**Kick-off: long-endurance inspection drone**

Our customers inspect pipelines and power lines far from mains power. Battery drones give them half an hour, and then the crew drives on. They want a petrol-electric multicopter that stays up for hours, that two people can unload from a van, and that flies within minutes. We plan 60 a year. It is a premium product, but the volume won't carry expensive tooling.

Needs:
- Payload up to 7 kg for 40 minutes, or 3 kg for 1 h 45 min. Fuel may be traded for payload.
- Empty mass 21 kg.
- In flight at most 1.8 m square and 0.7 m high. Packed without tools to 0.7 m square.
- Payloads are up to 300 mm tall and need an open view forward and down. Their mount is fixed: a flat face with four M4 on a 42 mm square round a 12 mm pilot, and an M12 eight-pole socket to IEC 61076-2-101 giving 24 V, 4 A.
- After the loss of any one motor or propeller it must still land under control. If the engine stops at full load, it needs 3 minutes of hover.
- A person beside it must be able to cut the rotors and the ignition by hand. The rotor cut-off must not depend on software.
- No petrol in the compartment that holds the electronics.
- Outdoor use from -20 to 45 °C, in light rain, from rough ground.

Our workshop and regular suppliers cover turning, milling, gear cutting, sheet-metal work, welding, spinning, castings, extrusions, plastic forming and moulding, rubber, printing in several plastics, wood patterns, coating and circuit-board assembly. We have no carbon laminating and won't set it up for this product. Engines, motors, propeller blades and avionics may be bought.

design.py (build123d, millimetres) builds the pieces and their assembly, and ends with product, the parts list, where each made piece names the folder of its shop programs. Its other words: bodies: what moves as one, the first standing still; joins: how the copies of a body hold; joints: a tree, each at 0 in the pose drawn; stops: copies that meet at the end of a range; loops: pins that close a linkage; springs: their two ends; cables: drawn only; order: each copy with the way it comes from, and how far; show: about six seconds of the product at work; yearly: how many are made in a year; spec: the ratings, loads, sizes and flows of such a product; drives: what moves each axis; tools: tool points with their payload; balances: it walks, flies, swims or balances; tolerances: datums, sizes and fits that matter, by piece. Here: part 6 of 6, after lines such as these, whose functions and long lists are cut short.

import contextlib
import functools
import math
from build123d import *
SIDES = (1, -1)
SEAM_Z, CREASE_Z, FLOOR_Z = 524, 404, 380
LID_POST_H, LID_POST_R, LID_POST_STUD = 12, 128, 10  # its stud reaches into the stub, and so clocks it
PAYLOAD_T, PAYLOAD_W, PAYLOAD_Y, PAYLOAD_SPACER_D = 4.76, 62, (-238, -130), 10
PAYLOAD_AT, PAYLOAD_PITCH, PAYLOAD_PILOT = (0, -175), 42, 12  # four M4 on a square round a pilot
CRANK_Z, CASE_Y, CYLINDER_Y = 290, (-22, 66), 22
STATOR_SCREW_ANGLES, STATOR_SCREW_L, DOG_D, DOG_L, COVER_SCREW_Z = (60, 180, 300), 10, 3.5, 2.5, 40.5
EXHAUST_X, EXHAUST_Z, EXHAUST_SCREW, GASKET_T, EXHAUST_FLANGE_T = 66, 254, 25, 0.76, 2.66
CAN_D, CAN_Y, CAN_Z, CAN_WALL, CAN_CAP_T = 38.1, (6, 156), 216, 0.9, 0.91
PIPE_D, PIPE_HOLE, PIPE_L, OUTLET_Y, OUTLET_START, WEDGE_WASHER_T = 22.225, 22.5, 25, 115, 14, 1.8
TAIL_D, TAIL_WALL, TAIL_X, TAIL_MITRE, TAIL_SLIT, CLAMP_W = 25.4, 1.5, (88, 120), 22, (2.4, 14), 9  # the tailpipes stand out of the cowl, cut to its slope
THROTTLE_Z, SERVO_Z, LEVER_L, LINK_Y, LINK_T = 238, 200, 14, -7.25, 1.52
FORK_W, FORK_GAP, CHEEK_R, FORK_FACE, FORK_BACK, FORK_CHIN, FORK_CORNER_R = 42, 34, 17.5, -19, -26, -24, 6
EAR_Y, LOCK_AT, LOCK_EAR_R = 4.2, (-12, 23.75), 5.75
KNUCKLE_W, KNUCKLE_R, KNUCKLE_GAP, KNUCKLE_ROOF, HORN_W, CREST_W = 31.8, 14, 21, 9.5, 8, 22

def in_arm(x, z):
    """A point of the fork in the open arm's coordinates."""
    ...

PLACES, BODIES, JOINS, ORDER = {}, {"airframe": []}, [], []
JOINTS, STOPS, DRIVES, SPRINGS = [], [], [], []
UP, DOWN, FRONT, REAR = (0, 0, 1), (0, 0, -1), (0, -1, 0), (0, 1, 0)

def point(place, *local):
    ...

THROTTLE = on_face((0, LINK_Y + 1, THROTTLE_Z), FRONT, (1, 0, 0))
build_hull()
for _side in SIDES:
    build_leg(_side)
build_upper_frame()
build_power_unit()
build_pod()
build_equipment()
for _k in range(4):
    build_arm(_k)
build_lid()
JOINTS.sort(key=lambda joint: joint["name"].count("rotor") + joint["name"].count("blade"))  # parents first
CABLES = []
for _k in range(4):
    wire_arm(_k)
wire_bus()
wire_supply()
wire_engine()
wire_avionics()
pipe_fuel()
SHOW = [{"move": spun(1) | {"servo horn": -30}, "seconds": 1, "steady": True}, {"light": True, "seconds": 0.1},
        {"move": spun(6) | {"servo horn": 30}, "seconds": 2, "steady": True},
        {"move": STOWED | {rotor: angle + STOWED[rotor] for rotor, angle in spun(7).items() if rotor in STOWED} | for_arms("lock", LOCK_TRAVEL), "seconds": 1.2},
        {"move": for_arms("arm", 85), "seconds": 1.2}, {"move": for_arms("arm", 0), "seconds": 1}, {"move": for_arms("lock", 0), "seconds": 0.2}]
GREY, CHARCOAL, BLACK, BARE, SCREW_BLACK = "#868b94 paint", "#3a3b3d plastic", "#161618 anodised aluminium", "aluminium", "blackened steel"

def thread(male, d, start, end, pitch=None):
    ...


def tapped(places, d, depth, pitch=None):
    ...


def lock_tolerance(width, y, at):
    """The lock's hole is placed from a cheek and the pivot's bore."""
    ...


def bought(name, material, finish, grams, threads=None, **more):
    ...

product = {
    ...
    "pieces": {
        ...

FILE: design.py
        "Fold bush": bought("flanged plain bush 10 x 12 x 7, flange 18, steel-backed PTFE", "steel, bronze, PTFE", "zinc steel", 2.6),
        "Blade pin, thread lock": bought("low-head shoulder screw 6 x 10, M5, 12.9", "alloy steel", "blackened steel", 4, [thread(True, 5, (0, 0, -10), (0, 0, -16))]),
        "Lid post, thread lock": bought("male-female hexagon standoff M4 x 12 + 10, 7 across flats", "stainless steel", "stainless steel", 4, [thread(True, 4, (0, 0, -LID_POST_STUD), (0, 0, 0))] + tapped([Pos(0, 0, LID_POST_H)], 4, 8)),
        "Thin clinch nut M3": bought("self-clinching nut M3-0, for sheet from 0.8 mm", "stainless steel", "stainless steel", 0.3, [thread(False, 3, (0, 0, 1.5), (0, 0, -0.76))]),
        "Clinch nut M3": {"bought": "CLINCH M3"},
        "Clinch nut M4": {"bought": "CLINCH M4"},
        "Unit stud": {"bought": "STUD M3x10"},
        "Unit nut": {"bought": "ISO10511 M3"},
        "Board standoff": {"bought": "STANDOFF M3x12"},
        "Clinch nut M5": {"bought": "CLINCH M5"},
        "Clinch nut M6": {"bought": "CLINCH M6"},
        "Strap stud": {"bought": "STUD M4x10"},
        "Strap nut": {"bought": "ISO10511 M4"},
        "Impeller nut": {"bought": "ISO7040 M5"},
        "Crank nut, thread lock": {"bought": "ISO4032 M12x1.25"},
        "Crank washer": {"bought": "ISO7089 M12"},
        "Wide washer": bought("washer DIN 9021 M5, 15 x 1.2", "stainless steel", "stainless steel", 1.4),
        "Blade wave washer": {"bought": "DIN137 M6"},
        "Dowel": {"bought": "ISO2338 4x6"},
        "Duct insert": {"bought": "INSERT M3x6"},
        "Lug insert": {"bought": "INSERT M4x8"},
        "Bezel screw, nylon patch": {"bought": "ISO4762 M2.5x10", "finish": SCREW_BLACK},
        "Frame screw, thread lock": {"bought": "ISO7380 M4x10"},
        "Rectifier screw, thread lock": {"bought": "ISO4762 M5x10"},
        "Sink screw, thread lock": {"bought": "ISO7380 M4x8"},
        "Exhaust screw": {"bought": "ISO4762 M5x14"},
        "Generator screw, thread lock": {"bought": "ISO7380 M6x12"},
        "Stator screw, thread lock": bought("dog-point set screw ISO 4028 M5 x 10", "alloy steel", SCREW_BLACK, 1.1, [thread(True, 5, (0, 0, 0), (0, 0, DOG_L - STATOR_SCREW_L))]),
        "Engine screw, thread lock": {"bought": "ISO7380 M4x8"},
        "Servo plate screw, thread lock": {"bought": "ISO7380 M4x10"},
        "Unit screw, thread lock": {"bought": "ISO7380 M3x6"},
        "Cradle screw, thread lock": {"bought": "ISO7380 M6x16"},
        "Mount screw, thread lock": {"bought": "ISO4762 M6x50"},
        "Fan motor screw, nylon patch": {"bought": "ISO7380 M3x6"},
        "Pod screw, nylon patch": {"bought": "ISO7380 M3x10"},
        "Duct screw, nylon patch": {"bought": "ISO10642 M3x8"},
        "Fan bracket screw, nylon patch": {"bought": "ISO7380 M4x12"},
        "Belly screw, nylon patch": {"bought": "ISO7380 M3x8", "finish": SCREW_BLACK},
        "Cowl screw, thread lock": {"bought": "ISO7380 M3x6", "finish": SCREW_BLACK},
        "Payload screw, nylon patch": {"bought": "ISO10642 M5x12"},
        "Board screw, nylon patch": {"bought": "ISO7380 M3x6"},
        "Antenna screw, nylon patch": {"bought": "ISO7380 M3x6"},
        "Front ankle screw, thread lock": {"bought": "ISO4762 M6x25", "finish": SCREW_BLACK},
        "Rear ankle screw, thread lock": {"bought": "ISO4762 M6x35", "finish": SCREW_BLACK},
        "Leg screw, thread lock": {"bought": "ISO4762 M6x45", "finish": SCREW_BLACK},
        "Shelf screw, thread lock": {"bought": "ISO4762 M5x35"},
        "Foot screw, thread lock": {"bought": "ISO7380 M5x16", "finish": SCREW_BLACK},
        "Saddle bolt, thread lock": {"bought": "ISO4762 M5x60"},
        "Motor screw, thread lock": {"bought": "ISO10642 M4x10"},
        "Rim screw, thread lock": {"bought": "ISO10642 M3x8", "finish": SCREW_BLACK},
        "Disc screw, thread lock": {"bought": "ISO10642 M3x6", "finish": SCREW_BLACK},
        "Hub screw, thread lock": {"bought": "ISO7380 M4x20", "finish": SCREW_BLACK},
        "Light screw": {"bought": "TAPPING 2.2x6.5"},
        "Stop screw, thread lock": {"bought": "ISO4026 M5x6", "finish": SCREW_BLACK},
        "Lid screw, nylon patch": {"bought": "ISO7380 M4x8", "finish": GREY},
    },
    "bodies": BODIES,
    "joins": JOINS,
    "joints": JOINTS,
    "stops": STOPS,
    "loops": [{"between": ["throttle link", "throttle"], "at": point(THROTTLE, LEVER_L, 0, 0), "axis": list(REAR)}],
    "springs": SPRINGS,
    "drives": DRIVES,
    "cables": CABLES,
    "tolerances": {"Fold fork": lock_tolerance(FORK_W, EAR_Y + 5, LOCK_AT), "Fold knuckle": lock_tolerance(KNUCKLE_W, 0, in_arm(*LOCK_AT))},
    "order": ORDER,
    "show": SHOW,
    "balances": True,
    "tools": [{"on": "Payload plate-1", "at": [*PAYLOAD_AT, FLOOR_Z - PAYLOAD_T], "payload_kg": 7}],
    "spec": {"size": [1650, 1650, 620], "grams": 21000, "volts": 48, "watts": 4700, "celsius": [-20, 45], "use": "aircraft, outdoor",
             "flows": [{"of": "exhaust gas", "in": [side * EXHAUST_X, CYLINDER_Y, EXHAUST_Z - 5], "out": [side * (TAIL_X[1] - 6), OUTLET_Y, CAN_Z], "bore": 18} for side in SIDES]},
}
